**Kick-off: robotic pool cleaner**

A large pool-equipment manufacturer wants us to supply a corded robotic pool cleaner for its dealers, 40,000 a year. It reviews our contract every year, and field returns weigh heavily in that review. Dealers must therefore be able to change wear parts at the bench without opening anything that keeps water from the electrics.

What it must do:

- Clean the floor, walls and waterline of private pools up to 12 x 6 m and 4 m deep. A single pass over that floor may take 40 minutes.
- Hold 4 litres (4 kg) of wet debris and keep back grains of 0.15 mm and larger.
- Let the owner see how full the filter is without opening the robot, and empty it from above.
- Weigh no more than 9 kg when drained, without its cable.
- Withstand 200 N when it is lifted out by hand, full of water, and drain within 15 seconds.
- Fit the customer's carton, 480 x 450 x 340 mm inside. The cable stays attached and has its own compartment beside this space.

What it must connect to:

- The customer's poolside box: 30 V DC, 150 W at most.
- Its 18 m floating cable: 7 mm thick, with two cores of 1 mm² and a data core of 0.25 mm².

Safety and environment:

- IP68 at 4 m depth.
- The cable entry holds the 100 N pull of IEC 60335-1.
- A rod of 9 mm, taken as a child's finger, must not reach the pump's rotor, with the robot open or shut.
- Chlorinated or salt water from 10 to 35 °C, and long hours in the sun.

Layout, materials, processes and suppliers are open. Please come back with a design and a verdict on each of these points, including those that only a tank test can settle.

## Design

**Holding on to a wall**

The walls decide the layout, so I start there. Under water the robot weighs little, but something must press it against the tiles. A pump that blows backwards would push it along without pressing it on. I stand the pump upright and let it throw its water straight out of the robot's top. I assume 15 m³/h, still to be measured. Through a 55 mm hole in the lid that is 1.75 m/s, and 4.2 kg/s x 1.75 m/s gives 7.3 N.

The robot must still sink, so I trim it to an estimated 6 N under water. Foam floats sit high under the shell and in the rear grid, and two stainless blocks of 25 x 65 x 25 mm lie on the chassis floor, so it sinks upright. Climbing then needs a friction coefficient of 6 / 7.3 = 0.8, less whatever the intake's suction adds. That is tight.

For grip I compare four tyred wheels with two tracks. With wheels, the front pair needs its own drive, or else it idles and gives the brushes no dependable drive. A track carries the rear wheel's torque forward, and the front wheel can then turn a brush through a gear. Two motors thus drive, steer and brush.

Each gearmotor gives 1.2 N·m at 110 rpm. A 12-tooth pinion in a ring of 42 teeth inside the wheel makes that 1.2 x 3.5 x 0.9 = 3.8 N·m at 31 rpm. A turn of the wheel moves 32 track teeth at 12.8 mm, or 410 mm. The robot therefore travels at 0.21 m/s and each track pulls 3.8 x 2π / 0.41 = 58 N, far more than the weight under water. (The tread tips go round the wheel at 0.23 m/s, but the straight run sets the travel.)

At a stall of 7 N·m on the wheel, the pinion sees about 2.2 N·m, or 147 N at its pitch circle. Over a 12 mm face at module 2.5, with a form factor of 0.25, that is 20 MPa at the root of a tooth, a third of acetal's yield stress of about 60 MPa. The rim under the teeth is only about 2 mm thick, so the pinion is to be tested at a stall, and for fatigue in warm water.

The wheels run on glass-ball bearings with acetal rings, which need no seal. The track pulls each wheel askew on its stub, so I box in the chassis behind the rear axles. I estimate 1 degree of tilt. At the flange's 66 mm radius this takes 1.2 of the 3 mm between wheel and chassis.

**Four litres in front of the motors**

Emptying from above means a basket under a lid. The simplest basket has a flat floor at 106 mm, clear of the motor block. Up to the sill of its mouth at 206 mm it holds only 2.7 litres. To reach 4 it must grow by 46 mm in height, 62 in length or 86 in width, and each of these alone breaks the carton's limit.

So I put the motors at the rear and let the front of the basket drop into a well down to 32 mm. That adds 1.2 litres. The basket is notched round the upright pump.

Water rises from a slot 230 mm wide, lifts a sprung flap and falls into the basket. When the pump stops, the flap keeps the dirt in. The frame is PP, moulded on to eleven panels of 100 micron polyester mesh with about 770 cm² open. Two soft lips close the ways round the mesh: one between the fixed inlet and the basket, one on the rim, which a rib of the lid presses down by 1.2 mm.

The lid is smoked polycarbonate, and a light in the motor block shines up through the basket.

**One dry room, three shafts**

Three separately sealed motors would need wet leads and a gland each. I put all three motors and the board in one block. Its openings are three shafts, a light window, a cable socket and one long joint on an O-ring. Each shaft has two lip seals with grease between them. No screw pierces the dry room. Like plugs on the two drive motors could be swapped, so the left one's has a third, empty way and doesn't fit the right one's header.

Glass-filled PP keeps the block stiff. At 4 m the pressure is 0.04 MPa. Its 223 x 101 mm floor, 3.5 mm thick, sees about 0.5 x 0.04 x (101 / 3.5)² = 17 MPa.

The block and the chassis are separate mouldings, so their shafts and gears won't line up exactly. Each pinion therefore runs in a bush of the chassis and floats on its shaft with 1 mm of play, driven by a cross pin in an open slot.

The pump motor stands in a barrel of the cover and turns the impeller directly, with about 1 mm between blade tips and tower. Vanes and two rings guard the outlet, and fifteen slots the inlet.

The pump takes 2.7 A and each drive motor 1 A, so the rail carries 4.7 A. The cable's two cores have 0.63 ohm, which costs 3 V and about a tenth of the speed. The pump slows as well, so its flow must be measured at the end of the full cable.

**What 40,000 a year asks of the shapes**

At this volume nearly every plastic piece is injection moulded, with walls mostly of 2.2 to 3.5 mm and draft on the deep faces. Edges where two mould halves shut on each other lean 3 degrees. Left and right share one track, wheel, side plate and roller. The shell and the handle are ASA, which stands the sun. The chassis, the wheels and the filter are PP, which stands chlorine. The tracks are TPU loops, stretched on by 1 %, so there is no tensioner.

The cable enters at the front through a flexible post. Behind it, three ribs from above and three from below bend the cable into waves, which are meant to hold a pull there and not at the plug. It then runs along the chassis to a keyed plug under a screwed cap.

**Putting it together, and taking it apart**

The block is built and air-tested on its own, then screwed into the chassis after the inlet channel and the weights. Cable, brushes, wheels, tracks and side plates follow, then the floats, shell, rear grid, lid and basket.

For service, the basket lifts out and the brush skins peel off from outside. The side plates' hooks are pressed back from inside with the basket out, and the tracks then come off by hand. The block stays shut.

**Check against the brief**

- Floor pass: not shown yet. Turns and overlap must take less than 12 minutes, which is to be worked out from the steering pattern and timed in a pool. 72 m² / (0.23 m x 0.21 m/s) is about 25 minutes without overlap, or 28 with the cable's voltage drop.
- Walls and waterline: the walls are to be tested, for the friction margin above. If the cable's voltage drop costs the pump a tenth of its flow, its push falls to 0.9² x 7.3 = 5.9 N and the coefficient rises to 1, so the walls too need the extra foam described next. The waterline is missed as drawn: with the brushes' axis at the waterline, half of their rollers and skins alone puts 0.14 litre out. Each 0.1 litre of the robot that rises out of the water adds 1 N of weight, and with 0.13 litre out the friction coefficient must already be 7.3 / 7.3 = 1, which is too much to expect of wet tiles. Before release the robot needs more foam, how much is still to be worked out, and over 2 N of weight must remain, in cold salt water too, to sink it with its trapped air. At a coefficient of 0.8 that lets less than (0.8 x 7.3 - 2) / 10 = 0.38 litre rise out, or 0.27 litre at a push of 5.9 N, so a tank test must show whether the pump has to push harder too.
- Debris: only just met. 3.97 litres lie below the sill, and the last 0.03 must heap up above it, where there is room. The weld that joins the carrying grip to the basket is to be tested with 4 kg.
- Grains of 0.15 mm: the mesh meets it; the two lips are to be tested.
- View of the filter and emptying from above: met by the layout; the view in murky water is to be tested.
- Mass: met, at 8 kg of the 9 allowed.
- Lifting: the grip sees about 17 MPa at 200 N. Its screws, the shell and the chassis joints are to be tested.
- Draining: to be tested. For 12 litres through a 110 x 23 mm port I expect 6 seconds, and the flap will slow it.
- Carton: met, at about 435 x 400 x 301 mm over treads, hub caps and lid, in a space of 480 x 450 x 340 mm.
- Power: met. The rated loads take 4.7 A x 30 V = 141 W. Overloaded drive motors would take more, so the board holds the three motors together to 4.8 A, or 144 W, and slows the tracks first. That leaves 6 W for the board and the light. The pump's starting peak of 5.4 A would exceed the limit, so the board ramps it up under the same cap before the tracks start.
- Cable: met. The post and the gland take its 7 mm, and the plug has three pins for its cores.
- IP68 at 4 m and the 100 N cable pull: to be tested.
- Chlorine, salt, sun and water at 35 °C: to be tested. Chlorine attacks acetal in the long run, so the gears and bearings need a soak test.
- Finger guard: met. The widest way through is 7.5 mm, too narrow for the 9 mm rod.
- Wear parts: met by the layout for tracks, brush skins and wheel bearings; the hooks' reach is to be tried at a bench. Missed for the shaft seals: changing them opens the dry room, so a dealer swaps the whole block. Before release, either the customer accepts that or the seals must become changeable with the dry room shut. The model still has the seals that open the dry room, and it still lacks the extra foam for the walls and the waterline.

Some weak spots remain. The inlet's lip stands 11 mm above the floor, so stiff debris thicker than that stays behind. This stays open: the customer must say whether it will do, or else the lip must be raised. About 0.2 litres of air may stay trapped at launch, which is 2 N of lift; about half of it leaves as the wheels and brushes turn. Some inside corners of the shell are still sharp, and must be rounded before release wherever the lifting load passes. The basket's mould assumes that the limp mesh doesn't hold back the frame's shrinkage, and first mouldings must confirm it.

design.py (build123d, millimetres) builds the pieces and their assembly, and ends with product, the parts list, where each made piece names the folder of its shop programs. Its other words: bodies: what moves as one, the first standing still; joins: how the copies of a body hold; joints: a tree, each at 0 in the pose drawn; loose: taken away before the rest moves; stops: copies that meet at the end of a range; couples: gears, screws, belts and cables; rolls: how it runs on the floor; springs: their two ends; cables: drawn only; order: each copy with the way it comes from, and how far; show: about six seconds of the product at work; along: threaded on before the wire is fixed; bends: pressed aside as the other moves; in_place: wound, tied or threaded where it sits; carries: the load of its use; yearly: how many are made in a year; spec: the ratings, loads, sizes and flows of such a product; drives: what moves each axis; tools: tool points with their payload. Part 1 of 4:

FILE: design.py
"""Tracked robotic pool cleaner, 430 x 400 x 300: it drives toward -y, and its right side is -x."""
import functools
import math

from build123d import *


# ---- Mouldings and their screws
WALL = 2.8
DRAFT, FINE_DRAFT, LEAST_DRAFT = 1, 0.6, 0.52
SHUT_DRAFT = 3  # of edges along which the halves of a mould shut on each other
RIB_ROOT_R = 0.8  # at the roots of thin ribs; the inside corners of the stiff plastics' walls have half a wall
BOSS_D, PILOT_D, CLEAR_D, PILOT_DEPTH = 8.2, 3.2, 4.4, 11  # for 4 mm thread-forming screws
LID_PILOT_D, ARM_BOSS_D = 3.5, 8  # the lid's pilots are wider, as polycarbonate cracks under a lasting hoop stress
PIN_D, PIN_HOLE_D = 4, 3.9  # ISO 8740 grooved pins of the drive gears and the lid, drawn plain
PIVOT_PLAY = 0.25

# ---- Running gear; "out" sizes count from the chassis' side face
SIDE_X = 141
AXLE_Y, AXLE_Z = 147, 70
TRACK_OUT, TRACK_WIDTH = 11.5, 42.5
TRACK_INNER_R, TRACK_BAND_R, TRACK_TOOTH_R = 63, 67, 59.3
TRACK_STRETCH, TRACK_SHORT = 0.6, 3  # the wheels stretch it by so much in radius and between its centres: 1 %, or 40 N
TRACK_TOOTH_WIDTH, GUIDE_HALF = 37.5, 100
WHEEL_LUGS, TRACK_TEETH, TRACK_TREADS = 32, 78, 54  # fitted, the track has the wheels' pitch of 12.8 all round
WHEEL_VANES = 22
MODULE, GEAR_TEETH, RING_TEETH, SHIFT, BACKLASH = 2.5, 12, 42, 0.3, 0.4
GEAR_OUT, GEAR_WIDTH, JOURNAL_D, BUSH_D = 3.5, 12, 17, 22
GEAR_RATIO = RING_TEETH / GEAR_TEETH
GEAR_DISTANCE = MODULE * (RING_TEETH - GEAR_TEETH) / 2
DRIVE_ANGLE, BRUSH_ANGLE = 210, 228  # where the small gears stand in their wheels, from +y toward +z
DRIVE_Y, DRIVE_Z = AXLE_Y + GEAR_DISTANCE * math.cos(math.radians(DRIVE_ANGLE)), AXLE_Z + GEAR_DISTANCE * math.sin(math.radians(DRIVE_ANGLE))
BRUSH_Y, BRUSH_Z = -AXLE_Y + GEAR_DISTANCE * math.cos(math.radians(BRUSH_ANGLE)), AXLE_Z + GEAR_DISTANCE * math.sin(math.radians(BRUSH_ANGLE))
INNER_BEARING, OUTER_BEARING = (17, 30, 7), (12, 24, 6)  # 6903 and 6901: bore, outside, width
INNER_BEARING_OUT, OUTER_BEARING_OUT = 9, 33
AXLE_END_OUT = OUTER_BEARING_OUT + OUTER_BEARING[2]
WHEEL_WEB_OUT, CAP_OUT, CAP_SEAT_R = 18, 52, 27
BARB_DROP, BARB_HALF, BARB_HEIGHT, BARB_SLIT = 11, 5, 0.8, 1.6  # of the hub cap
PLATE_HALF, PLATE_ARC_R, PLATE_RIM_OUT, PLATE_EDGE_OUT, PLATE_CROWN_OUT = 58, 72, 14, 51, 58.5
PLATE_PEGS = [(y, z) for y in (-48, 48) for z in (-30, 30)]
HOOK_Y, HOOK_WIDTH, HOOK_CATCH_OUT = 75.5, 10, -3.4

# ---- Brushes; lengths count from the centre plane
ROLLER_FROM, ROLLER_TO, ROLLER_R, ROLLER_WEB = 3, 133, 27.5, 118
SKIN_FROM, SKIN_R, BLADE_R, BLADE_T, BLADE_ROWS = 6, 30, 45.5, 1.6, 16  # as they sweep the floor, it bends the blades by about 3
BLADE_FROM, BLADE_LENGTH, BLADE_LEAD, SHORTEST_BLADE = 13, 32, 50, 8  # the blades stand on a helix
ROLLER_KEYS, HEX_AF = (90, 180, 270), 14  # keys: degrees from the skin's seam
GATE_R, GATE_RELIEF = 4.8, (3, 0.8)  # the gate in the brush gear's tip, and the groove that clears its stub: wide, deep
SEAM_GAP, SKIN_TABS, TAB_SIZE = 0.8, (22, 50, 78, 106), (12, 1.7)
SUPPORT_SCREWS = [(0, -146), (0, -170)]

# ---- Chassis
FLOOR_Z, FLOOR_TOP_Z, SHELF_Z, SHELF_TOP_Z, DECK_Z = 16, 19, 95, 98, 148
FRONT_Y, ARCH_Y, BACK_Y, CHEEK_R = -182, -123, 173, 60
DECK_UNDER_Z, CHEEK_T = 144.5, (3.4, 4.3)  # cheeks: at the floor and at the shelf
SUCTION_GAP = 0.3  # at the joints of the room from which the pump draws
LIP_Z = 11  # of the intake, over the pool's floor
INTAKE_HALF, INTAKE_FRONT_Y, INTAKE_BACK_Y = 115, -113, -85
CHANNEL_TOP_Z = 102
CHANNEL_SCREWS = [(-60, -72), (60, -72)]
SIDE_GUIDES_Y, BACK_GUIDE_X, FRONT_GUIDE_X, GUIDE_PLAY, GUIDE_TOP_Z = (-62, 8), 91, 33, 0.4, 85  # of the basket
WEIGHT_Y = sum(SIDE_GUIDES_Y) / 2
DRAIN_HALF, DRAIN_LOW_Z, DRAIN_HIGH_Z = 55, 27, 50
DRAIN_PIVOT_Y, DRAIN_PIVOT_Z, DRAIN_FLAP_LENGTH, DRAIN_LUG_X, DRAIN_OPEN = BACK_Y + 2.25, 60, 37, 63, 45
GRID_SCREWS, GRID_SEAT_Y = [(-105, 92), (105, 92)], 186  # x, z
AXLE_BOX_X, AXLE_BOX_Y, AXLE_BOX_TOP_Z = (132.5, 117), 127, 74.5  # behind each rear axle; x of its slanted wall, front and back
AXLE_BOX_WALL, AXLE_BOX_IN = 2.6, 1.6  # it begins so far inside the chassis' outer faces, and thickens their walls
AXLE_BOX_VENTS = [(s * 128, AXLE_BOX_TOP_Z - AXLE_BOX_WALL - 2.5) for s in (-1, 1)]  # x, z
# Trim: about 6 N of weight under water, and the centre of buoyancy 10 over the centre of mass
FLOAT_X, FLOAT_Y, FLOAT_YAW, FLOAT_HALF, FLOAT_PEGS, FLOAT_PEG_D = 144.5, 26, 4.5, 95, (-30, 30), 5
FLOAT_SECTION = [(-19, 0), (4.5, 0), (4, 27), (1.2, 51), (-6, 97), (-8.5, 106), (-15, 106), (-16, 51), (-18.5, 50.5)]  # out from its pegs, up from the deck
WEIGHT_X, WEIGHT_SIZE = 123, (25, 65, 25)

# ---- Shell. A row: y, then x and z of the foot, the haunch's crease, the scoop's crease, the shoulder and the rim
FLANK = [
    (205, (174, 130), (134, 238), (126, 255), (124.5, 263), (121, 270)),
    (160, (174, 130), (138, 235), (129.5, 251), (127.5, 262), (124, 270)),
    (108, (172, 130), (151, 218), (141, 228), (135, 260), (130.5, 271)),
    (58, (169.5, 125), (160, 194), (149, 210), (140.5, 259), (135.5, 271)),
    (15, (168, 115), (164, 167), (152.5, 198), (144, 257), (138.5, 270.5)),
    (-25, (167.5, 100), (165, 142), (155.5, 190), (147, 255), (141, 269)),
    (-70, (167.5, 80), (165.5, 117), (159, 190), (150.5, 250), (142, 266)),
    (-120, (165.5, 70), (163.5, 105), (158.5, 192), (152.5, 244), (141, 259)),
    (-170, (161, 65), (158.5, 100), (151.5, 190), (147.5, 239), (137, 252)),
    (-220, (154, 60), (151.5, 98), (141, 188), (138, 234), (129, 245)),
]
FLANK_FULLNESS = (0.65, 0.25, 0.3, 0.1)
# The front, level by level: z, then y in the middle, at the crease and far out
CREASE_X, FAR_X = 110, 180
BROW = [(137, -214, -206, -190), (172, -204, -196, -176), (207, -186, -178, -152), (242, -160, -152, -118), (277, -126, -118, -74)]
CHIN = [(133, -206, -199, -180.5), (200, -202.5, -194, -173)]
BUMPER = [(80, -212, -208, -188), (126, -206, -199.5, -186)]
TAIL = [(169.3, 275), (170.5, 242), (186.5, 202), (196, 162), (197, 120)]  # y, z in the middle
TAIL_FLAT_X, TAIL_SWEEP = 106, 7
POCKET = [(112, -217, 104), (181, -157, 108), (190, -151, 108.5), (280, -145, 114)]  # z, back wall, half width
FRONT_DECK = [(88, 233), (112, 240), (190, 240)]  # x, z
RIM_DROP = [(-94, 272), (-123, 237)]  # y, z
HEM_Z, HEM_BAND = 144, (0.8, 6)  # the raised band along each side: its thickness and height
BUMPER_EDGE = [(108, 92), (117, 97), (127, 117), (150, 130), (156, HEM_Z)]  # x, z
OPENING = [(122, -134), (134, -120), (133, -68), (127, 8), (120, 86), (115, 166.4)]  # x, y at OPENING_Z
OPENING_Z, OPENING_R, SKIRT_Z = 275, 10, 200
REAR_ARCH = [(94.8, 130), (89.6, 228), (51.4, 228), (50, 254)]  # x, z; its sides lean 3 degrees
BADGE, BADGE_BACK_Y = [(48, 104), (66, 132)], -196  # x, z of the shallow panel in the bumper
LATCH_BAY_HALF, LATCH_BAY_Y, LATCH_BAY_Z = 50, -145.5, 211
CATCH_HALF, CATCH_LOW_Z, CATCH_Z = 25, 218, 226
CATCH_DEPTH, RIM_ROUND_R, LID_GAP = 3.5, 19.7, 0.1  # the rear rim is rounded about the hinge
VENT_D, SHELL_VENTS, LID_VENTS = 2.5, [(-127.5, 85), (127.5, 85)], [(0, 18), (0, 125)]  # let the air out as it sinks
SHELL_CREASES = [(138, 15, 270), (145, -107, 251), (130, -138, 237), (150, -150, 212), (149, -174, 180), (150, -180, 150)]  # on those of rim and brow, which are rounded inside
SHELL_FRONT_SCREWS, SHELL_SEAT_Z, SCREW_WELL_D = [(-70, -169), (70, -169)], 146, 9.8
SHELL_REAR_SCREWS, SHELL_SEAT_Y = [(-102, 151.5), (102, 151.5)], 193.3  # x, z

# ---- Rear grid
GRID_LAP, GRID_TOP_SCREW = 3.3, (173, 258.5)  # it laps over the shell's arch; y and z under the screw's head
GRID_PLAN = [(136, 40), (136, HEM_Z - 1), (REAR_ARCH[0][0] + GRID_LAP - 1, HEM_Z - 1), *[(x + GRID_LAP, z + GRID_LAP) for x, z in REAR_ARCH[1:3]], (REAR_ARCH[3][0] + GRID_LAP, GRID_TOP_SCREW[1] + 5)]  # x, z
GRID_BACK_Y, GRID_FRONT_Y, GRID_T = 208, 190, 2.5
GRID_SLOTS, GRID_SLOT_PITCH = 13, 14
COWL_SIZE, COWL_CORNER, COWL_T, COWL_Y, COWL_Z, REAR_FLOAT_LENGTH = (76, 48), 13, 2, 117, 226, 48

# ---- Handle, as seen from the front: x, z
HANDLE_T, HANDLE_GAP, HANDLE_TOP_Z, GRIP_DEPTH = 3, 0.3, 241, 14
HANDLE_LOWER = [(84, 158), (92, 154), (108, 134), (175, 156)]
HANDLE_WINDOW, WINDOW_R = [(76, 187), (90, 191), (108, HANDLE_TOP_Z)], 12
HANDLE_SCREWS = [(s * x, y, z) for s in (-1, 1) for x, y, z in ((128, -170, 186), (130, -151, 213))]
HANDLE_PLAY, HANDLE_HOLE_D = 0.8, 4.8  # of its bosses in their wells, and ISO 273 coarse: its ends lie 260 apart
HANDLE_BOSS_D, GRIP_WALL_HALF, GRIP_WALL_Z, GRIP_WALL = 9.6, 104, 176, (-180.5, -172.5, -154)  # the wall behind the grip: y in the middle, at the crease and far out

# ---- Lid, as it lies shut. A row: y, the edge's and the crease's x and z, the crown's z
LID = [
    (172, (130, 273), (107, 281), 290),
    (130, (134, 274), (109, 284), 297),
    (85, (138, 274), (110, 285), 300),
    (40, (142, 273.5), (111, 285), 299.5),
    (-5, (146, 272), (112, 283), 296.5),
    (-50, (149.5, 270), (113, 280), 290.5),
    (-92, (152, 266), (113, 274), 281),
    (-132, (154, 250), (110, 258.5), 264),
    (-170, (155, 226), (108, 234), 239),
]
LID_T = 2.5
LID_PLAN = [(50, -159), (108, -152), (154, -132), (152, -92), (146, -5), (138, 85), (130, 156), (119, 167), (108, 169.5)]
LID_RIB = [(54.8, -134), (54.8, -143), (106, -140), (139, -127), (136.5, -92), (131, -5), (124, 85), (120, 158), (116.5, 165.5), (108, 168.6)]
LID_HOLE_D, LID_HOLE_Y, COLLAR_D = 55, 83.5, 72
HINGE_X, HINGE_Y, HINGE_Z, LID_OPEN = 79, 160, 250, 90
ARM_WIDTH, ARM_DEPTH, ARM_TOP_Z, ARM_SCREWS_Y, HINGE_PIN_LENGTH = 12, 15, 255, (121, 133.5), 20
LATCH_HALF, LATCH_Y, LATCH_Z, LATCH_OPEN = 48, -140, 252, 12
LATCH_SCREWS, HOLDER_Z = [(-22, -129), (22, -129)], 247
LATCH_SPRING_Y, LATCH_SPRING_Z, LATCH_SPRING_D, LATCH_SPRING_WIRE, LATCH_SPRING_LENGTH = -127, 238, 6, 0.7, 12.5

# ---- Filter basket
BASKET_HALF, BASKET_FRONT_Y, BASKET_BACK_Y, BASKET_Z = 106, -84, 69, 106  # at its floor
BASKET_WALL, BASKET_DRAFT, BASKET_NOTCH_R, RIM_WIDTH, RIM_T = 2.2, 1.2, 54, 4.6, 4
WELL_FRONT_Y, WELL_BACK_Y, WELL_Z = -72, 15, 32  # its deep part, between the inlet and the motor block
RIM_FRONT_Z, RIM_BACK_Z = 257, 269  # at the top of its seal
RIM_GROOVE, SEAL_HEIGHT, SEAL_LIP, SEAL_LIP_T, SEAL_SQUEEZE = (1.6, 3.1), 3, -4.4, 0.7, 1.2  # out from the wall
SIDE_WINDOWS = [(-76, -11, 116, 205), (-4, 61, 116, 205), (-63, 6, 40, 109)]  # y, z
BACK_WINDOW_X, BACK_WINDOWS = (62, 98), [(113, 167), (193, 247)]
WELL_WINDOWS, WELL_WINDOW_Z, FLOOR_WINDOW_Y = [(-97, -36), (-30, 30), (36, 97)], (40, 98), (-62, 5)
STEP_WINDOW_X, STEP_WINDOW_Y = (60, 96), (22, 62)  # the left one lies over the light
MOUTH_HALF, MOUTH_Z = 85, (206, 236)  # it holds 4 litres under the sill
MESH_T, MESH_LAP, MESH_CORNER, MESH_PANELS = 0.3, 3, 2, ("side", "back", "well", "step", "floor")
HOOD_HALF, HOOD_FOOT_Y, HOOD_FRONT_Y = 101, -115, -129
GRIP_HALF, GRIP_Z, GRIP_Y, GRIP_LIP_Z, PAD_HALF, PAD_RIBS = 86, 253, -119, 244.5, 42, (-106, -101, -96)
FLAP_Y, FLAP_Z, FLAP_DROP, FLAP_OPEN = -87.8, 138, 5, 80  # open, it leaves 27 clear
FLAP_SPRING_X, FLAP_WIRE, FLAP_COIL_R, FLAP_TURNS, FLAP_PITCH, FLAP_LEG = 95, 0.5, 2.6, 7.25, 0.6, 14

# ---- Motor block
CASE_HALF, CASE_FRONT_Y, CASE_BACK_Y, CASE_CORNER = 111.4, 42, 143, 7  # inside, at the floor
CASE_WALL, CASE_FLOOR_Z, CASE_TOP_Z, FLANGE_T = 3.5, 26, 80, 5
COVER_TOP_Z = CASE_TOP_Z + CASE_WALL
CASE_END_X, SEAL_BOSS_D = 115.2, 27.4
CORD_D, CORD_OFFSET, GROOVE_WIDTH, GROOVE_DEPTH, GROOVE_R, COVER_RIB = 3, 4.5, 4, 2.3, 0.6, 8
COVER_SCREWS = [(x, y) for x in (-104, -52, 0, 52, 104) for y in (CASE_FRONT_Y - 12, CASE_BACK_Y + 12)]
END_SCREWS = [(s * (CASE_HALF + 12), y) for s in (-1, 1) for y in (58, 94, 134)]  # these go in from below
CASE_MOUNTS = [(x, y) for x in (-78, 78) for y in (CASE_FRONT_Y - 15, CASE_BACK_Y + 15)]
CASE_DATUM, CASE_SLOT_AT, MOUNT_TRAVEL = CASE_MOUNTS[1], CASE_MOUNTS[3], 1.6  # one rear post locates it and the other aligns it; the other seats are slots that point at the first
MOTOR_FACE_X, GEARBOX_D, GEARBOX_LENGTH, CAN_D, CAN_LENGTH = 105.5, 42, 34, 38, 54
MOTOR_PCD, MOTOR_PILOT_D, DRIVE_SHAFT_D, DRIVE_SHAFT_LENGTH, DRIVE_PIN_X = 35, 17, 10, 27.5, 129
MOTOR_HOLE_D, BRACKET_T, BRACKET_LUG_T = 3.2, 3.3, 3
BRACKET_SCREW_X, BRACKET_SCREWS = 100, (29, 45)  # ahead of the motor's axis
COUPLING_PLAY = 1  # of the drive gear on its shaft and pin
SEAL_OD, SEAL_WIDTH, SEAL_SEAT_X = 22, 6, 113  # DIN 3760 shaft seals, two to a shaft with grease between them
SEAL_BOSS_LENGTH = 2 * SEAL_WIDTH + 0.6
PUMP_Y, PUMP_FACE_Z, PUMP_D, PUMP_LENGTH, PUMP_PCD = 78, 190, 57, 92, 40
PUMP_SHAFT_D, PUMP_SHAFT_LENGTH, PUMP_FLAT, PUMP_FLAT_LENGTH = 8, 54, 3, 15
BARREL_TOP_Z = PUMP_FACE_Z + CASE_WALL
STRAP_SCREWS, STRAP_T = [(-41, PUMP_Y), (41, PUMP_Y)], 3
IMPELLER_Z, IMPELLER_R, IMPELLER_HEIGHT, IMPELLER_BLADES, IMPELLER_TWIST, HUB_HEIGHT = 230, 32.3, 16, 3, 84, 17.5
TOWER_R, TOWER_TOP_Z, TOWER_FOOT_Z, TOWER_DRAFT, TOWER_VANES, TOWER_PORT_Z = 35, 285.5, 96, 1.5, 10, 226
TOWER_LEGS, TOWER_SCREW_R, GUARD_RINGS, GUARD_DROP = (90, 210, 330), 46, (15.5, 24.3), 6
TOWER_SEAT_D, SEAT_RIB_D = 68.7, 6  # over the barrel's round ribs, on which the tower's tapered bore seats
PORT_SLOTS, PORT_SLOT_PITCH, PORT_SLOT_WIDTH, PORT_BAND = 5, 17, 7.5, 4
BOARD_SIZE, BOARD_CORNER, BOARD_T, BOARD_Y, BOARD_Z = (160, 44), 3, 1.6, 67, 36
BOARD_HOLES = [(x, y) for x in (-74, 74) for y in (-16, 16)]
BOARD_PLUGS = {"J1": (-54, 14, 3, "VH"), "J2": (-32, 14, 2, "XH"), "J3": (33.25, 14, 3, "XH"), "J4": (0, 14, 2, "VH")}  # x, y, pins, series; J3's last pin is empty, so that the track motors' leads can't be swapped
PLUG_PITCH = {"VH": 3.96, "XH": 2.5}  # JST, 10 A and 3 A: the pump's lead fits no track motor's header, nor theirs the pump's
LENS_X, LENS_Y, LENS_D, LENS_Z, LENS_T, LENS_SCREW_PITCH = 68, 57, 12, 91, 3, 32
LENS_CORD_D, LENS_GROOVE_D, LENS_GROOVE_DEPTH = 2, 17.2, 1.5
SOCKET_X, SOCKET_Y, SOCKET_SIZE, SOCKET_TOP_Z, CONTACT_PITCH, CONTACT_D = -72, 120, (29, 13), 96, 8, 2.4
CAP_SCREW_PITCH, CAP_HEIGHT = 50, 29
SOCKET_KEY = (3, 5, -3.5, 3.5)  # x and y of the blade that lets the plug in one way only
SACHET_AT = (0, 137)

# ---- Supply cable
CABLE_D, POST_X, POST_Y, POST_D, POST_FOOT_D = 7, -134, -201, 22.5, 18.5
POST_TIP_Z, POST_FOOT_Z, POST_SEAT_Z, POST_TOP_Z, CLAMP_Z = 104, 128, 142, 207, 112
CABLE_X, CABLE_Z, RUN_KNEE_Y, HOLDER_WALL = -121.5, 102.2, -185, 2.2  # where it lies on the shelf
POST_SLOTS = (160, 175, 190)
CLAMP_SCREWS, CLAMP_T, CLAMP_HALF = [(CABLE_X + side, y) for side in (-11.4, 11.4) for y in (-171, -147)], 4, 6.9
SHUTTER_HALF = 11
CLAMP_RIBS, SHELF_RIBS, CABLE_BITE = (-180, -166, -152), (-173, -159, -145), 1.2  # y; from above and below in turn, they bend the cable into waves

TAN = lambda degrees: math.tan(math.radians(degrees))
polar = lambda r, degrees: (r * math.cos(math.radians(degrees)), r * math.sin(math.radians(degrees)))
level = lambda z: Plane.XY.offset(z)
across = lambda x: Plane.YZ.offset(x)  # its sketch is y, z; it faces +x
facing = lambda y: Plane.XZ.offset(-y)  # its sketch is x, z; it faces -y
UP, DOWN, LEFT, RIGHT, AHEAD, ASTERN = (0, 0, 1), (0, 0, -1), (1, 0, 0), (-1, 0, 0), (0, -1, 0), (0, 1, 0)


# ---------------------------------------------------------------- Sketches and features that many pieces share
def both_sides(half):
    """A half outline and its mirror image."""
    return [*half, *[(-x, y) for x, y in reversed(half)]]


def oblong(x0, x1, y0, y1):
    return [(x0, y0), (x1, y0), (x1, y1), (x0, y1)]


def outline(points, plane=Plane.XY, radius=0):
    """A polygon on a plane, facing as the plane does, with its corners rounded."""
    area = sum(a[0] * b[1] - a[1] * b[0] for a, b in zip(points, [*points[1:], points[0]]))
    face = Face(Wire.make_polygon(points if area > 0 else points[::-1]))
    return plane * (face.fillet_2d(radius, face.vertices()) if radius else face)


def inset(points, distance, closed=True):
    """The same corners, moved inward (an open line: to its left)."""
    corners = [Vector(p) for p in points]
    if closed and sum(a.cross(b).Z for a, b in zip(corners, [*corners[1:], corners[0]])) < 0:
        distance = -distance
    normals = [Vector(UP).cross(b - a).normalized() for a, b in zip(corners, [*corners[1:], corners[0]])]
    pairs = zip([normals[-1], *normals], normals) if closed else zip([normals[0], *normals[:-1]], [*normals[:-1], normals[-2]])
    return [tuple(p + (a + b) * (distance / (1 + a.dot(b))))[:2] for p, (a, b) in zip(corners, pairs)]


def drafted(points, plane, height, draft=DRAFT, radius=0):
    """A prism from an outline; it narrows away from its plane, or widens if the draft is negative."""
    lean = abs(height) * TAN(draft)
    ends = outline(points, plane, radius), outline(inset(points, lean), plane.offset(height), radius and max(radius - lean, 0.3))
    return Solid.make_loft([face.outer_wire() for face in ends], ruled=True)


def prism(points, plane, height, radius=0):
    return Solid.extrude(outline(points, plane, radius), plane.z_dir * height)


def peg(base, way, length, d, draft=0.0):
    """A round of diameter d at its base, which narrows along its way by the draft."""
    plane = Plane(base, z_dir=way)
    return Solid.make_cone(d / 2, d / 2 - length * TAN(draft), length, plane) if draft else Solid.make_cylinder(d / 2, length, plane)


def boss(tip, way, length, d=BOSS_D):
    """A screw boss, from its tip to its wider root."""
    return peg(tip, way, length, d, -FINE_DRAFT)


def pilot(mouth, way, depth=PILOT_DEPTH, d=PILOT_D):
    """The cored hole of a thread-forming screw."""
    return peg(mouth, way, depth, d, FINE_DRAFT)


def turned(profile, at=(0, 0, 0), way=UP):
    """A profile of radii and heights, revolved."""
    return Plane(at, z_dir=way) * Solid.revolve(outline(profile, Plane.XZ), 360, Axis.Z)


def edges_near(builder, *points):
    """The edge that lies nearest to each point; a fillet runs on along its tangent neighbours."""
    return [builder.edges().sort_by_distance(at)[0] for at in points]


def oval(size, z, grown=0.0):
    with BuildSketch() as sketch:
        SlotOverall(size[0] + 2 * grown, size[1] + 2 * grown)
    return Pos(0, 0, z) * sketch.face()


def pivot_slot(centre, way, length, draft=DRAFT):
    """Outline of an open slot for a 4 mm pivot, from its centre toward way (degrees), with draft."""
    r = PIN_D / 2 + PIVOT_PLAY / 2
    mouth = r + length * TAN(draft)
    edges = [Edge.make_three_point_arc((0, r), (-r, 0), (0, -r)), *Wire.make_polygon([(0, -r), (length, -mouth), (length, mouth), (0, r)], close=False).edges()]
    return Pos(*centre) * Rot(0, 0, way) * Face(Wire(edges))


def gear_outline(teeth, root_r, tip_r, thickness, z=0.0, phase=0.0):
    """Involute teeth at 20 degrees, of the given thickness on the pitch circle."""
    pitch_r = MODULE * teeth / 2
    base_r = pitch_r * math.cos(math.radians(20))
    involute = lambda r: math.tan(a := math.acos(min(base_r / r, 1))) - a
    half = lambda r: math.degrees(thickness / (2 * pitch_r) + involute(pitch_r) - involute(r))
    start_r = max(root_r, base_r)
    radii = (start_r, (start_r + tip_r) / 2, tip_r)
    edges = []
    for k in range(teeth):
        middle = phase + 360 * k / teeth
        at = lambda r, angle: (*polar(r, middle + angle), z)
        for s in (-1, 1):
            edges.append(Edge.make_three_point_arc(*[at(r, s * half(r)) for r in radii]))
            if start_r > root_r:
                edges.append(Edge.make_line(at(root_r, s * half(start_r)), at(start_r, s * half(start_r))))
        edges.append(Edge.make_line(at(tip_r, -half(tip_r)), at(tip_r, half(tip_r))))
        edges.append(Edge.make_line(at(root_r, half(start_r)), at(root_r, 360 / teeth - half(start_r))))
    return Face(Wire(edges))


def gear_body(teeth, root_r, tip_r, thickness, z, width, phase=0.0):
    """The two ends of a moulded gear, which narrows toward +z."""
    lean = width * TAN(FINE_DRAFT)
    return [gear_outline(teeth, root_r, tip_r, thickness, z, phase), gear_outline(teeth, root_r - lean, tip_r - lean, thickness - 2.6 * lean, z + width, phase)]


# ---------------------------------------------------------------- The skin, from which shell, handle and lid are cut
@functools.cache
def flanks(depth=0.0):
    """The body between the sculpted sides and under the rim, depth below the skin."""
    sections = []
    for y, *corners in FLANK:
        line = inset([*corners, (0, corners[-1][1])], depth, closed=False)[:-1]
        line[0] = (line[0][0], corners[0][1] - depth)
        edges = [Edge.make_line((-x, y, z), (x, y, z)) for x, z in (line[0], line[-1])]
        for (x0, z0), (x1, z1), fullness in zip(line, line[1:], FLANK_FULLNESS):
            bulge = math.tan(fullness * math.atan2(x0 - x1, z1 - z0) / 2) / 2
            middle = ((x0 + x1) / 2 + bulge * (z1 - z0), (z0 + z1) / 2 + bulge * (x0 - x1))
            edges += [Edge.make_three_point_arc(*[(s * x, y, z) for x, z in ((x0, z0), middle, (x1, z1))]) for s in (-1, 1)]
        sections.append(Wire(edges))
    return Solid.make_loft(sections)


def air_ahead(levels, ruled):
    """All that lies in front of a bowed face with swept corners."""
    sections = []
    for z, middle, crease, far in levels:
        bow = Edge.make_three_point_arc((-CREASE_X, crease, z), (0, middle, z), (CREASE_X, crease, z))
        rest = [(CREASE_X, crease), (FAR_X, far), (FAR_X, -260), (-FAR_X, -260), (-FAR_X, far), (-CREASE_X, crease)]
        sections.append(Wire([bow, *Wire.make_polygon([(x, y, z) for x, y in rest], close=False).edges()]))
    return Solid.make_loft(sections, ruled)


def set_back(levels, depth):
    """Levels of the front, moved in by depth square to the face."""
    near = [(levels[max(k - 1, 0)], levels[min(k + 1, len(levels) - 1)]) for k in range(len(levels))]
    return [(row[0], *[row[i] + depth * math.hypot(1, (b[i] - a[i]) / (b[0] - a[0])) for i in (1, 2, 3)]) for row, (a, b) in zip(levels, near)]


def post_room(depth=0.0):
    """The scallop in which the cable's post stands, behind the front of the tracks."""
    return peg((POST_X, POST_Y, SHELF_Z), UP, 120, POST_D + 0.8 + 2 * depth, -FINE_DRAFT)


@functools.cache
def nose(depth=0.0):
    """All that lies more than depth behind the handle's face."""
    return prism(oblong(-176, 176, -230, -90), level(CHIN[0][0] + 0.5), 120).cut(air_ahead(set_back(BROW, depth), False)).cut(air_ahead(set_back(CHIN, depth), True)).cut(post_room(depth))


def tail_section(x, depth, far_y, profile=TAIL):
    """The rear's profile at x, closed toward far_y."""
    sweep = TAIL_SWEEP * max(abs(x) - TAIL_FLAT_X, 0) / (FAR_X - TAIL_FLAT_X)
    top, knee, bow, hip, *foot = [(x, y - sweep, z) for y, z in inset(profile, -depth, closed=False)]
    rest = [hip, *foot, (x, far_y, foot[-1][2]), (x, far_y, top[2]), top, knee]
    return Wire([Edge.make_three_point_arc(knee, bow, hip), *Wire.make_polygon(rest, close=False).edges()])


def hand_pocket(depth=0.0):
    """The scoop behind the handle."""
    line = inset([(y, z) for z, y, _ in POCKET], -depth, closed=False)
    return Solid.make_loft([outline(oblong(-half - depth, half + depth, -262, y), level(z), 12 + depth).outer_wire() for (y, z), (_, _, half) in zip(line, POCKET)], ruled=True)


@functools.cache
def hull(depth=0.0):
    """The shell as one solid, depth below its outer face."""
    under_handle = HANDLE_T + HANDLE_GAP + depth
    deck = [(x, z - depth) for x, z in FRONT_DECK] + [(FRONT_DECK[-1][0], 290)]
    (y0, z0), (y1, z1) = inset(RIM_DROP, depth, closed=False)
    drop = [(2 * y0 - y1, 2 * z0 - z1), (2 * y1 - y0, 2 * z1 - z0), (-240, 2 * z1 - z0), (-240, 2 * z0 - z1)]
    with BuildPart() as body:
        add(flanks(depth))
        add(air_ahead(set_back(BROW, under_handle), False), mode=Mode.SUBTRACT)
        add(air_ahead(set_back(BUMPER, depth) + set_back(CHIN, under_handle), True), mode=Mode.SUBTRACT)
        add(Solid.make_loft([tail_section(x, depth, 240) for x in (-FAR_X, -TAIL_FLAT_X, TAIL_FLAT_X, FAR_X)], ruled=True), mode=Mode.SUBTRACT)
        add(prism(both_sides(deck), facing(-60), 170) & prism(drop, across(-200), 400), mode=Mode.SUBTRACT)  # the rim drops to the front deck
        add(hand_pocket(depth), mode=Mode.SUBTRACT)
        add(post_room(under_handle), mode=Mode.SUBTRACT)
        add(prism(oblong(-200, 200, -240, 240), level(BUMPER[0][0] + 4 - depth), -60), mode=Mode.SUBTRACT)
    return body.part


def under_hem(reach=200):
    """All that lies under the shell's lower edge."""
    apron = prism(both_sides([*BUMPER_EDGE, (BUMPER_EDGE[-1][0], HEM_Z + 10)]), facing(-172), 2 * reach)
    notch = Pos(POST_X, POST_Y) * drafted(holder_run(-2), level(CLAMP_Z + CLAMP_T + 2), -40, -SHUT_DRAFT)  # over the cable's holder
    return prism(oblong(-reach, reach, -reach - 60, reach + 60), level(HEM_Z), -140) - apron + notch


def filter_bay(grown=0.0, bottom=SKIRT_Z - 5):
    """The opening in the shell's top, down through its skirt."""
    return drafted(inset(both_sides(OPENING), -grown), level(OPENING_Z), bottom - OPENING_Z, radius=OPENING_R + grown)


@functools.cache
def under_lid(depth=0.0):
    """All that lies more than depth under the lid's top."""
    sections = []
    for k, (y, (edge_x, edge_z), (crease_x, crease_z), crown_z) in enumerate(LID):
        a, b = LID[max(k - 1, 0)], LID[min(k + 1, len(LID) - 1)]
        sink = depth * math.hypot(1.02, (b[3] - a[3]) / (b[0] - a[0]))
        far = (edge_x + (edge_x - crease_x) / 2, edge_z + (edge_z - crease_z) / 2 - sink)
        crown = Edge.make_three_point_arc((-crease_x, y, crease_z - sink), (0, y, crown_z - sink), (crease_x, y, crease_z - sink))
        rest = both_sides([(crease_x, crease_z - sink), far, (far[0], 200 - depth)])
        sections.append(Wire([crown, *Wire.make_polygon([(x, y, z) for x, z in rest], close=False).edges()]))
    return Solid.make_loft(sections)


# ---------------------------------------------------------------- Shell, handle, lid
def hinge_lugs():
    """Each lug's middle, and the way its slot opens: the pin lies in one and under the other."""
    return [(s * (HINGE_X + k * (ARM_WIDTH / 2 + 2.4)), 90 * k) for s in (-1, 1) for k in (-1, 1)]


def hinge_slot(x, way, width=6):
    return Solid.extrude(across(x - width / 2) * pivot_slot((HINGE_Y, HINGE_Z), way, 26, SHUT_DRAFT if way < 0 else DRAFT), (width, 0, 0))


def latch_bay(grown=0.0):
    return drafted(inset(oblong(-LATCH_BAY_HALF, LATCH_BAY_HALF, -160, LATCH_BAY_Y), -grown), level(LATCH_BAY_Z - grown), 30, -DRAFT)


def shell_wells(grown=0.0):
    """Wells for the handle's bosses and for the front screws"""
    floors = [*[(at, HANDLE_BOSS_D + HANDLE_PLAY) for at in HANDLE_SCREWS], *[((x, y, SHELL_SEAT_Z + WALL), SCREW_WELL_D) for x, y in SHELL_FRONT_SCREWS]]
    return [peg((x, y, z - grown), UP, 45, d + 1.7 * grown, -DRAFT) for (x, y, z), d in floors]


def rear_arch():
    return prism(both_sides(REAR_ARCH), facing(240), 100) & drafted(oblong(-150, 150, 142.5, 300), level(REAR_ARCH[0][1]), 130, SHUT_DRAFT)


def catch_pocket(grown=0.0):
    """The blind slot that the latch hooks into."""
    top = FRONT_DECK[0][1] - 1 if grown else CATCH_Z
    return prism(oblong(-CATCH_HALF - grown, CATCH_HALF + grown, CATCH_LOW_Z - grown, top), facing(LATCH_BAY_Y + CATCH_DEPTH + grown), 6)


def badge():
    """The shallow panel in the bumper, which runs on up the scoop."""
    face = air_ahead(set_back([BUMPER[0], (140, -204, -197, -179)], 0.7), True) & prism(both_sides(BADGE), facing(-190), 40)
    return face + (hand_pocket(0.7) & prism(oblong(-BADGE[1][0], BADGE[1][0], -215, BADGE_BACK_Y), level(115), 35))


def make_shell():
    screw_z = GRID_TOP_SCREW[1]
    with BuildPart() as room:
        add(hull(WALL))
        add(filter_bay(WALL, SKIRT_Z), mode=Mode.SUBTRACT)  # skirt round the filter bay
        fillet(room.edges(Select.NEW).filter_by_position(Axis.Y, -HINGE_Y, HINGE_Y), WALL / 2)
        fillet(edges_near(room, *[(s * x, y, z) for s in (-1, 1) for x, y, z in SHELL_CREASES]), WALL / 2)
        for hollow, radius in ((shell_wells(WALL), RIB_ROOT_R), (latch_bay(WALL), WALL / 2), (catch_pocket(WALL - 0.8), WALL / 2)):
            add(hollow, mode=Mode.SUBTRACT)
            fillet(room.edges(Select.NEW), radius)
    with BuildPart() as shell:
        add(hull())
        add(flanks(-HEM_BAND[0]) & drafted(oblong(-180, 180, -166, 189.5), level(HEM_Z - 1), HEM_BAND[1] + 1, 3) - prism(oblong(-150, 150, -200, 200), level(130), 30))
        add(room.part, mode=Mode.SUBTRACT)
        add(filter_bay(), mode=Mode.SUBTRACT)
        add(under_hem(), mode=Mode.SUBTRACT)
        add(rear_arch(), mode=Mode.SUBTRACT)
        add(prism(oblong(HINGE_Y, 180, 264, 280), across(-140), 280) - peg((-140, HINGE_Y, HINGE_Z), LEFT, 280, 2 * RIM_ROUND_R), mode=Mode.SUBTRACT)
        add([latch_bay(), catch_pocket(), badge()], mode=Mode.SUBTRACT)
        add([peg((x, y, 262), UP, 12, VENT_D) for x, y in SHELL_VENTS], mode=Mode.SUBTRACT)
        # screw wells
        add(shell_wells(), mode=Mode.SUBTRACT)
        add([peg((x, y, z + 1), DOWN, 6, HANDLE_HOLE_D) for x, y, z in HANDLE_SCREWS], mode=Mode.SUBTRACT)
        add([peg((x, y, SHELL_SEAT_Z - 1), UP, 6, CLEAR_D) for x, y in SHELL_FRONT_SCREWS], mode=Mode.SUBTRACT)
        add([peg((x, SHELL_SEAT_Y - 2, z), ASTERN, 8, CLEAR_D) for x, z in SHELL_REAR_SCREWS], mode=Mode.SUBTRACT)
        add([peg((x, SHELL_SEAT_Y + WALL, z), ASTERN, 2, 9) for x, z in SHELL_REAR_SCREWS], mode=Mode.SUBTRACT)
        # boss for the top of the rear grid
        add(drafted(oblong(-4.2, 4.2, 158, 168), level(REAR_ARCH[3][1]), 2 * (screw_z - REAR_ARCH[3][1])))
        add(pilot((0, GRID_TOP_SCREW[0], screw_z), AHEAD, 13.5), mode=Mode.SUBTRACT)
        # lugs of the lid's hinges, which rise behind the pins to back the lid's stop
        for x, way in hinge_lugs():
            lug = drafted(oblong(x - 2, x + 2, HINGE_Y - 9, HINGE_Y + 8), level(REAR_ARCH[1][1]), 39.5, FINE_DRAFT)
            add(lug - drafted(oblong(x - 3, x + 3, HINGE_Y - 12, HINGE_Y + 2.6), level(HINGE_Z + 7), 20, -DRAFT) - hinge_slot(x, way))
        fillet(edges_near(shell, *[(x + side, OPENING[-1][1], HINGE_Z) for x, _ in hinge_lugs() for side in (-2, 2)]), RIB_ROOT_R)
    return shell.part


def handle_window():
    (x0, z0), (x1, z1) = HANDLE_WINDOW[-2:]
    return prism(both_sides([*HANDLE_WINDOW[:-1], (2 * x1 - x0, 2 * z1 - z0)]), facing(-80), 170, WINDOW_R)


def make_handle():
    """The grip is a channel, open below."""
    lip = inset([(0, HANDLE_WINDOW[0][1]), *HANDLE_WINDOW], -HANDLE_T, closed=False)[1:]
    run_out = prism([(-230, 150), (-172, 150), (-172, 195), (-158, 233), (-230, 233)], across(-120), 240)
    ahead_of_wall = lambda forward, lean: air_ahead([(GRIP_WALL_Z + up, *[y - forward + lean * up * TAN(DRAFT) for y in GRIP_WALL]) for up in (0, 45)], True)
    reach = ahead_of_wall(0, 1) & prism(oblong(-GRIP_WALL_HALF, GRIP_WALL_HALF, 150, 230), facing(-150), 80)
    with BuildPart() as behind:
        add(nose(HANDLE_T))
        add((prism(both_sides(lip), facing(-100), 130) & run_out) - (nose(GRIP_DEPTH) - reach), mode=Mode.SUBTRACT)  # lip for the fingers
        add(reach - ahead_of_wall(HANDLE_T, -1), mode=Mode.SUBTRACT)
        add([boss(at, UP, 30, HANDLE_BOSS_D) for at in HANDLE_SCREWS], mode=Mode.SUBTRACT)
    with BuildPart() as handle:
        extrude(outline(both_sides([*HANDLE_LOWER, (HANDLE_LOWER[-1][0], HANDLE_TOP_Z)]), facing(-100)), amount=120)
        add(nose(), mode=Mode.INTERSECT)
        add(flanks(), mode=Mode.INTERSECT)
        add(behind.part, mode=Mode.SUBTRACT)
        add(handle_window(), mode=Mode.SUBTRACT)
        roof = handle.faces().sort_by_distance((0, GRIP_WALL[0] - GRIP_DEPTH / 2, HANDLE_WINDOW[0][1] - HANDLE_T))[0]
        fillet(roof.edges().sort_by(SortBy.LENGTH)[-2:], HANDLE_T / 2)  # the channel's corners
        add([pilot(at, UP, 28) & nose(HANDLE_T - 0.6) for at in HANDLE_SCREWS], mode=Mode.SUBTRACT)
    return handle.part


def basket_plan(z, grown=0.0):
    """The basket's outer face at height z: a rectangle, notched round the outlet."""
    out = (z - BASKET_Z) * TAN(BASKET_DRAFT) + grown
    with BuildSketch() as plan:
        add(outline(oblong(-BASKET_HALF - out, BASKET_HALF + out, BASKET_FRONT_Y - out, BASKET_BACK_Y + out), radius=5 + out))
        with Locations((0, PUMP_Y)):
            Circle(BASKET_NOTCH_R - out, mode=Mode.SUBTRACT)
    return Pos(0, 0, z) * plan.face()


def under_rim(lift=0.0):
    """All that lies under the basket's sloping rim."""
    slope = (RIM_BACK_Z - RIM_FRONT_Z) / (BASKET_BACK_Y - BASKET_FRONT_Y)
    top = [(y, RIM_FRONT_Z + lift + slope * (y - BASKET_FRONT_Y)) for y in (190, -190)]
    return prism([(-190, 0), (190, 0), *top], across(-190), 380)


def make_lid():
    with BuildPart() as rib:  # presses the basket's seal
        loft([basket_plan(250, -1.4), basket_plan(310, -1.4)], ruled=True)
        loft([basket_plan(250, -2.5), basket_plan(310, -5.1)], ruled=True, mode=Mode.SUBTRACT)
        add(under_rim(-SEAL_SQUEEZE), mode=Mode.SUBTRACT)
    line = both_sides(LID_RIB)
    with BuildPart() as edge_rib:  # closes on the shell, so that the pump draws through the filter
        add(drafted([*line, *reversed(inset(line, 1.4, closed=False))], level(228), 65, -FINE_DRAFT))
        add(Pos(0, 0, LID_GAP) * hull() - prism(oblong(-150, 150, HINGE_Y, 180), level(220), 60), mode=Mode.SUBTRACT)
        add(peg((-150, HINGE_Y, HINGE_Z), LEFT, 300, 2 * (RIM_ROUND_R + 0.25)), mode=Mode.SUBTRACT)  # swings over the shell's rounded rim
        add(prism(oblong(-150, 150, 150, 172), level(220), 44), mode=Mode.SUBTRACT)
    collar = turned([(COLLAR_D / 2 - 2, 0), (COLLAR_D / 2, 0), (COLLAR_D / 2 + 0.3, 20), (COLLAR_D / 2 - 2.3, 20)], (0, PUMP_Y, TOWER_TOP_Z + 0.5))
    with BuildPart() as room:
        add(under_lid(LID_T))
        add([rib.part, edge_rib.part, collar, drafted(oblong(-37, 37, 119, 120.6), level(291), 12, -DRAFT)], mode=Mode.SUBTRACT)
        fillet(room.edges(Select.NEW), LID_T / 2)
        add(drafted(oblong(-LID_RIB[0][0] - 0.7, LID_RIB[0][0] + 0.7, LATCH_Y + 6.1, LATCH_Y + 7.7), level(LATCH_Z + 1.7), 12, -FINE_DRAFT), mode=Mode.SUBTRACT)  # laps behind the holder's wall
        fillet(room.edges(Select.NEW), RIB_ROOT_R)
        add([drafted(oblong(s * 35, s * 36.6, PUMP_Y + 4, 116), level(291), 12, -DRAFT) for s in (-1, 1)], mode=Mode.SUBTRACT)
        add(prism([(BASKET_FRONT_Y - 2, 266), (BASKET_FRONT_Y - 2, 282), (BASKET_FRONT_Y - 17, 282), (BASKET_FRONT_Y - 17, 276)], across(-2), 4) & drafted(oblong(-0.7, 0.7, -110, -80), level(262), 25, -DRAFT), mode=Mode.SUBTRACT)  # gusset of the front rib
        add([boss((x, y, HOLDER_Z), UP, 25) for x, y in LATCH_SCREWS], mode=Mode.SUBTRACT)
        add(drafted(oblong(-6, 6, LATCH_SPRING_Y - 1, LATCH_SPRING_Y + 1), level(LATCH_Z + 1.5), 20, -DRAFT), mode=Mode.SUBTRACT)  # the latch's stop
        for s in (-1, 1):
            x = s * HINGE_X
            add(drafted(oblong(s * (LATCH_HALF + 4) - 1.2, s * (LATCH_HALF + 4) + 1.2, LATCH_Y - 1.8, LATCH_Y + 1.8), level(LATCH_Z + PIN_D / 2 + PIVOT_PLAY / 2), 10, -DRAFT), mode=Mode.SUBTRACT)  # keeps the latch's pivot down
            add(drafted(oblong(x - 0.9, x + 0.9, BASKET_BACK_Y + 1, ARM_SCREWS_Y[0] - 3), level(282), 20, -FINE_DRAFT), mode=Mode.SUBTRACT)
            fillet(room.edges(Select.NEW), RIB_ROOT_R)
            # two bosses for the hinge arm, boxed in with the cheeks either side of it
            for k in (-1, 1):
                middle = x + k * (ARM_WIDTH / 2 + 1.4)
                cheek = prism([(99, 300), (101, 277), (119, 249), (137, 249), (138, 300)], across(middle - 3), 6)
                add(cheek & drafted(oblong(middle - 0.9, middle + 0.9, 90, 140), level(245), 60, -FINE_DRAFT), mode=Mode.SUBTRACT)
                fillet(room.edges(Select.NEW), RIB_ROOT_R)
            add([boss((x, y, ARM_TOP_Z), UP, 45, ARM_BOSS_D) for y in ARM_SCREWS_Y], mode=Mode.SUBTRACT)
            webs = [oblong(x - 0.8, x + 0.8, *ARM_SCREWS_Y), *[oblong(x - ARM_WIDTH / 2 - 1, x + ARM_WIDTH / 2 + 1, y - 0.8, y + 0.8) for y in ARM_SCREWS_Y]]
            add([drafted(web, level(ARM_TOP_Z), 45, -FINE_DRAFT) for web in webs], mode=Mode.SUBTRACT)
    with BuildPart() as lid:
        extrude(outline(both_sides(LID_PLAN), level(215)), amount=95)
        add(under_lid(), mode=Mode.INTERSECT)
        add(room.part, mode=Mode.SUBTRACT)
        add([peg((0, LID_HOLE_Y, 288), UP, 20, LID_HOLE_D), *[peg((x, y, 288), UP, 20, VENT_D) for x, y in LID_VENTS]], mode=Mode.SUBTRACT)
        add(prism(oblong(-LATCH_HALF - 1, LATCH_HALF + 1, -180, LATCH_Y + 3), level(225), 50, 3), mode=Mode.SUBTRACT)
        add([pilot((x, y, HOLDER_Z), UP, 13, LID_PILOT_D) for x, y in LATCH_SCREWS], mode=Mode.SUBTRACT)
        add([pilot((s * HINGE_X, y, ARM_TOP_Z), UP, 32, LID_PILOT_D) for s in (-1, 1) for y in ARM_SCREWS_Y], mode=Mode.SUBTRACT)
    return lid.part


def from_middle(points, half_width, radius=0):
    """A side profile, drawn both ways from the parting at x = 0 with draft."""
    return [drafted(points, Plane.YZ, s * half_width, FINE_DRAFT, radius) for s in (-1, 1)]


def make_hinge_arm():
    """About its pin, as it lies with the lid shut."""
    top, screws = ARM_TOP_Z - HINGE_Z, [y - HINGE_Y for y in ARM_SCREWS_Y]
    with BuildPart() as arm:
        add(from_middle([(screws[0] - 7, top), (screws[0] - 7, -5), (screws[1] - 4, top - ARM_DEPTH), (screws[1] + 6, top - ARM_DEPTH), (0, -5), (0, top)], ARM_WIDTH / 2))
        add([peg((0, 0, 0), way, ARM_WIDTH / 2, 9.9, FINE_DRAFT) for way in (LEFT, RIGHT)])
        add([drafted([(screws[1] + 6.5, top + 2.7 - ARM_DEPTH), (-6, -3.8), (-6, top - 2.5), (screws[1] + 6.5, top - 2.5)], across(s * 1.2), s * 6, -DRAFT) for s in (-1, 1)], mode=Mode.SUBTRACT)
        add(from_middle(oblong(-18, -14, top - 1, 6.25), ARM_WIDTH / 2 - 1))  # meets the shell when the lid is open
        add(peg((-ARM_WIDTH, 0, 0), LEFT, 2 * ARM_WIDTH, PIN_HOLE_D), mode=Mode.SUBTRACT)
        add(drafted(oblong(-4, 4, screws[0] - 4, screws[1] + 4), level(top - 3), -ARM_DEPTH, -LEAST_DRAFT, 3), mode=Mode.SUBTRACT)
        add([peg((0, y, top), DOWN, 3, CLEAR_D) for y in screws], mode=Mode.SUBTRACT)
    return arm.part

def make_latch():
    """About its pivot, as it lies with the lid shut."""
    catch_y, catch_z = LATCH_BAY_Y - LATCH_Y, CATCH_Z - LATCH_Z - 0.5
    with BuildPart() as latch:
        add(from_middle([(0.5, 7.5), (-14, -0.5), (-25, -10), (-24, -13.5), (-12, -3.5), (-3, 0.5), (0.5, 0.5)], LATCH_HALF))  # paddle
        for y, z in ((-15.5, -6), (-18.7, -8.7), (-21.9, -11.3)):  # ribs for the fingers
            add(from_middle([(y - 2.2, z - 0.2), (y + 0.9, z - 1.5), (y + 0.2, z + 1.8)], LATCH_HALF - 10))
        add([prism([(s * (LATCH_HALF - 9), -26), (s * (LATCH_HALF + 1), -26), (s * (LATCH_HALF + 1), -15)], level(-20), 30) for s in (-1, 1)], mode=Mode.SUBTRACT)
        add(from_middle([(-12.5, -2), (-12.5, catch_z - 1.5), (-10, catch_z - 4.4), (catch_y - 0.8, catch_z - 4.4), (catch_y + 2.5, catch_z - 0.8), (catch_y + 2.5, catch_z), (-9, catch_z), (-9, -0.5)], CATCH_HALF - 3))  # hook
        add(from_middle(oblong(-1, 17, -1.5, 1.5), 9))  # tail for the spring
        add([peg((0, 0, 0), way, LATCH_HALF + 6, PIN_D + 1, 0.55) for way in (LEFT, RIGHT)])
    return latch.part


def make_latch_holder():
    reach = LATCH_HALF + 6
    with BuildPart() as holder:
        extrude(outline(both_sides([(reach - 10, -122), (reach, -132), (reach, LATCH_Y - 5), (reach - 4, LATCH_Y - 5), (reach - 4, -136)]), level(HOLDER_Z - 3)), amount=3)
        add(peg((0, LATCH_SPRING_Y, HOLDER_Z - 3), DOWN, HOLDER_Z - 1 - LATCH_SPRING_Z, LATCH_SPRING_D + 4.4, DRAFT))
        add(peg((0, LATCH_SPRING_Y, LATCH_SPRING_Z), UP, 15, LATCH_SPRING_D + 0.4, -DRAFT), mode=Mode.SUBTRACT)
        # wall that closes the lid's rib behind the latch, and stiffens the holder
        wall = oblong(-reach, reach, LATCH_Y + 4, LATCH_Y + 6)
        add(drafted(wall, level(HOLDER_Z - 3), FRONT_DECK[0][1] + SUCTION_GAP + 3 - HOLDER_Z))
        add(drafted(wall, level(HOLDER_Z), 10.2) - prism(oblong(-9.5, 9.5, -140, -130), level(HOLDER_Z + 2), 10))
        fillet(edges_near(holder, *[(0, LATCH_Y + 6, z) for z in (HOLDER_Z - 3, HOLDER_Z)]), RIB_ROOT_R)
        for s in (-1, 1):  # cradles of the pivot
            x = s * (reach - 2)
            add(drafted(oblong(x - 1.5, x + 1.5, LATCH_Y - 4, LATCH_Y + 5), level(HOLDER_Z), LATCH_Z - HOLDER_Z - 0.2))
            extrude(across(x - 3) * pivot_slot((LATCH_Y, LATCH_Z), 90, 5), amount=6, dir=LEFT, mode=Mode.SUBTRACT)
        add([peg((x, y, HOLDER_Z - 4), UP, 5, CLEAR_D) for x, y in LATCH_SCREWS], mode=Mode.SUBTRACT)
    return holder.part


def make_latch_spring():
    with BuildPart() as spring:
        with BuildSketch():
            Circle(LATCH_SPRING_D / 2)
            Circle(LATCH_SPRING_D / 2 - LATCH_SPRING_WIRE, mode=Mode.SUBTRACT)
        extrude(amount=LATCH_SPRING_LENGTH)
    return spring.part


# ---------------------------------------------------------------- Chassis and what is screwed to it
def tub_room(grown=0.0):
    """The inside of the chassis."""
    side = [(BACK_Y - 3.8, FLOOR_TOP_Z), (BACK_Y - 2.3, DECK_Z + 12), (FRONT_Y + 2.5, DECK_Z + 12), (FRONT_Y + 3.2, SHELF_TOP_Z), (ARCH_Y - 14.8, SHELF_TOP_Z), (ARCH_Y + 1.6, 81.3), (ARCH_Y + 3, FLOOR_TOP_Z)]
    front = both_sides([(SIDE_X - 3.8, FLOOR_TOP_Z - 2), (SIDE_X - 2.3, DECK_Z + 14)])
    return prism(inset(side, -grown), across(-SIDE_X - 5), 2 * SIDE_X + 10) & prism(inset(front, -grown), facing(200), 400)


def deck():
    """Closes the gap between the chassis and the shell."""
    outer = oblong(-170, 170, -196, 196)
    under = Solid.make_loft([outline(oblong(2 - SIDE_X, SIDE_X - 2, -196, BACK_Y - 1), level(DECK_UNDER_Z)).outer_wire(), outline(outer, level(DECK_UNDER_Z + 1)).outer_wire()], ruled=True)
    with BuildPart() as plate:
        add([under, prism(outer, level(DECK_Z), DECK_UNDER_Z + 1 - DECK_Z)])
        add(hull(WALL + SUCTION_GAP), mode=Mode.INTERSECT)
        x, y, _ = SHELL_CREASES[-1]
        fillet(edges_near(plate, *[(s * x, y, DECK_Z - 1.5) for s in (-1, 1)]), WALL / 2)  # as the shell is rounded there
    return plate.part


def cable_notch(front_y=-196):
    return drafted(oblong(CABLE_X - CLAMP_HALF - 0.2, CABLE_X + CLAMP_HALF + 0.2, front_y, FRONT_Y + 4), level(SHELF_TOP_Z), 55, -SHUT_DRAFT)


def side_holes(s, grown=0.0):
    """What pierces the chassis' side: bushes, axle screws and the side plate's hooks."""
    way, x = (-s, 0, 0), s * SIDE_X
    return [
        *[peg((x, y, z), way, 5, BUSH_D + grown) for y, z in ((DRIVE_Y, DRIVE_Z), (BRUSH_Y, BRUSH_Z))],
        *[peg((x + s * 26, y, AXLE_Z), way, 31, PILOT_D + grown, LEAST_DRAFT) for y in (-AXLE_Y, AXLE_Y)],
        *[prism(oblong(k * (HOOK_Y - 3.3), k * (HOOK_Y + 0.4), AXLE_Z - HOOK_WIDTH / 2 - 0.2, AXLE_Z + HOOK_WIDTH / 2 + 0.2), across(x), -5 * s) for k in (-1, 1)],
    ]


def stand(x, y, base_z, top_z, grown):
    """A hollow post with a screw boss on top, and the core that hollows it from below."""
    height, neck = top_z - base_z, top_z - base_z - PILOT_DEPTH
    foot = 6.5 + neck * TAN(DRAFT)
    post = turned([(0, 1), (foot, 1), (6.5, neck), (BOSS_D / 2 + 0.15, neck), (BOSS_D / 2, height), (0, height)], (x, y, base_z))
    return post, peg((x, y, base_z - 1), UP, neck - 1.4, 2 * (foot + grown) - 4.8, DRAFT)


def drain_port(grown=0.0):
    return prism(inset(oblong(-DRAIN_HALF, DRAIN_HALF, DRAIN_LOW_Z, DRAIN_HIGH_Z), -grown), facing(BACK_Y + 1), 2 if grown else 6, 3 + grown)


def chassis_posts(grown=0.0):
    return [stand(x, y, FLOOR_Z, CASE_TOP_Z - FLANGE_T, grown) for x, y in CASE_MOUNTS] + [stand(x, y, SHELF_Z, SHELL_SEAT_Z, grown) for x, y in SHELL_FRONT_SCREWS]


def axle_boxes(grown=0.0):
    """Each rear corner is boxed in, so that the track can't pull its wheel askew: the box, and the core that hollows it from below."""
    side, back, roof = SIDE_X - AXLE_BOX_IN, BACK_Y - AXLE_BOX_IN, AXLE_BOX_TOP_Z - AXLE_BOX_WALL
    plans = [[(s * side, AXLE_BOX_Y), (s * AXLE_BOX_X[0], AXLE_BOX_Y), (s * AXLE_BOX_X[1], back), (s * side, back)] for s in (-1, 1)]
    return [(drafted(plan, level(AXLE_BOX_TOP_Z), FLOOR_Z + 1 - AXLE_BOX_TOP_Z, -FINE_DRAFT),
             drafted(inset(plan, AXLE_BOX_WALL - grown), level(roof + grown), FLOOR_Z - 1 - roof - grown, -FINE_DRAFT, RIB_ROOT_R + grown)) for plan in plans]


def axle_box_vents(grown=0.0):
    return [peg((x, BACK_Y, z), AHEAD, 5, VENT_D + grown) for x, z in AXLE_BOX_VENTS]


def guide_rib(profile, plane):
    """A thin upright rib with draft, from its profile on its middle plane."""
    foot = Plane((plane.origin.X, plane.origin.Y, FLOOR_Z), plane.x_dir, UP)
    return prism(profile, plane.offset(-2), 4) & drafted(oblong(-200, 200, -1.45, 1.45), foot, 85, LEAST_DRAFT)


def guide_face(wall, lead_in):
    """From the basket's floor upward: the face that holds its wall, then the slope that leads it in."""
    out = math.copysign(1, lead_in)
    held = wall + out * (GUIDE_PLAY - (BASKET_Z - WELL_Z) * TAN(BASKET_DRAFT))
    return [(held, WELL_Z), (held + out * 0.2, WELL_Z + 6), (held + lead_in, GUIDE_TOP_Z)]


def basket_guides():
    """Four ribs at the sides carry the basket; they and two behind it lead it to its place."""
    side = [(BASKET_HALF - 10, FLOOR_Z + 1), (BASKET_HALF - 9.7, WELL_Z), *guide_face(BASKET_HALF, 18), (SIDE_X - 2, GUIDE_TOP_Z), (SIDE_X - 2, FLOOR_Z + 1)]
    back = [(WELL_BACK_Y - 1.5, FLOOR_Z + 1), *guide_face(WELL_BACK_Y, 14), (WELL_BACK_Y + 15.5, GUIDE_TOP_Z), (WELL_BACK_Y + 16.5, FLOOR_Z + 1)]
    return [rib for s in (-1, 1) for rib in (*[guide_rib([(s * x, z) for x, z in side], facing(y)) for y in SIDE_GUIDES_Y], guide_rib(back, across(s * BACK_GUIDE_X)))]


def float_place(s):
    """Each float follows its side of the filter bay."""
    return Location((s * FLOAT_X, FLOAT_Y, DECK_Z), 90 - 90 * s + s * FLOAT_YAW)
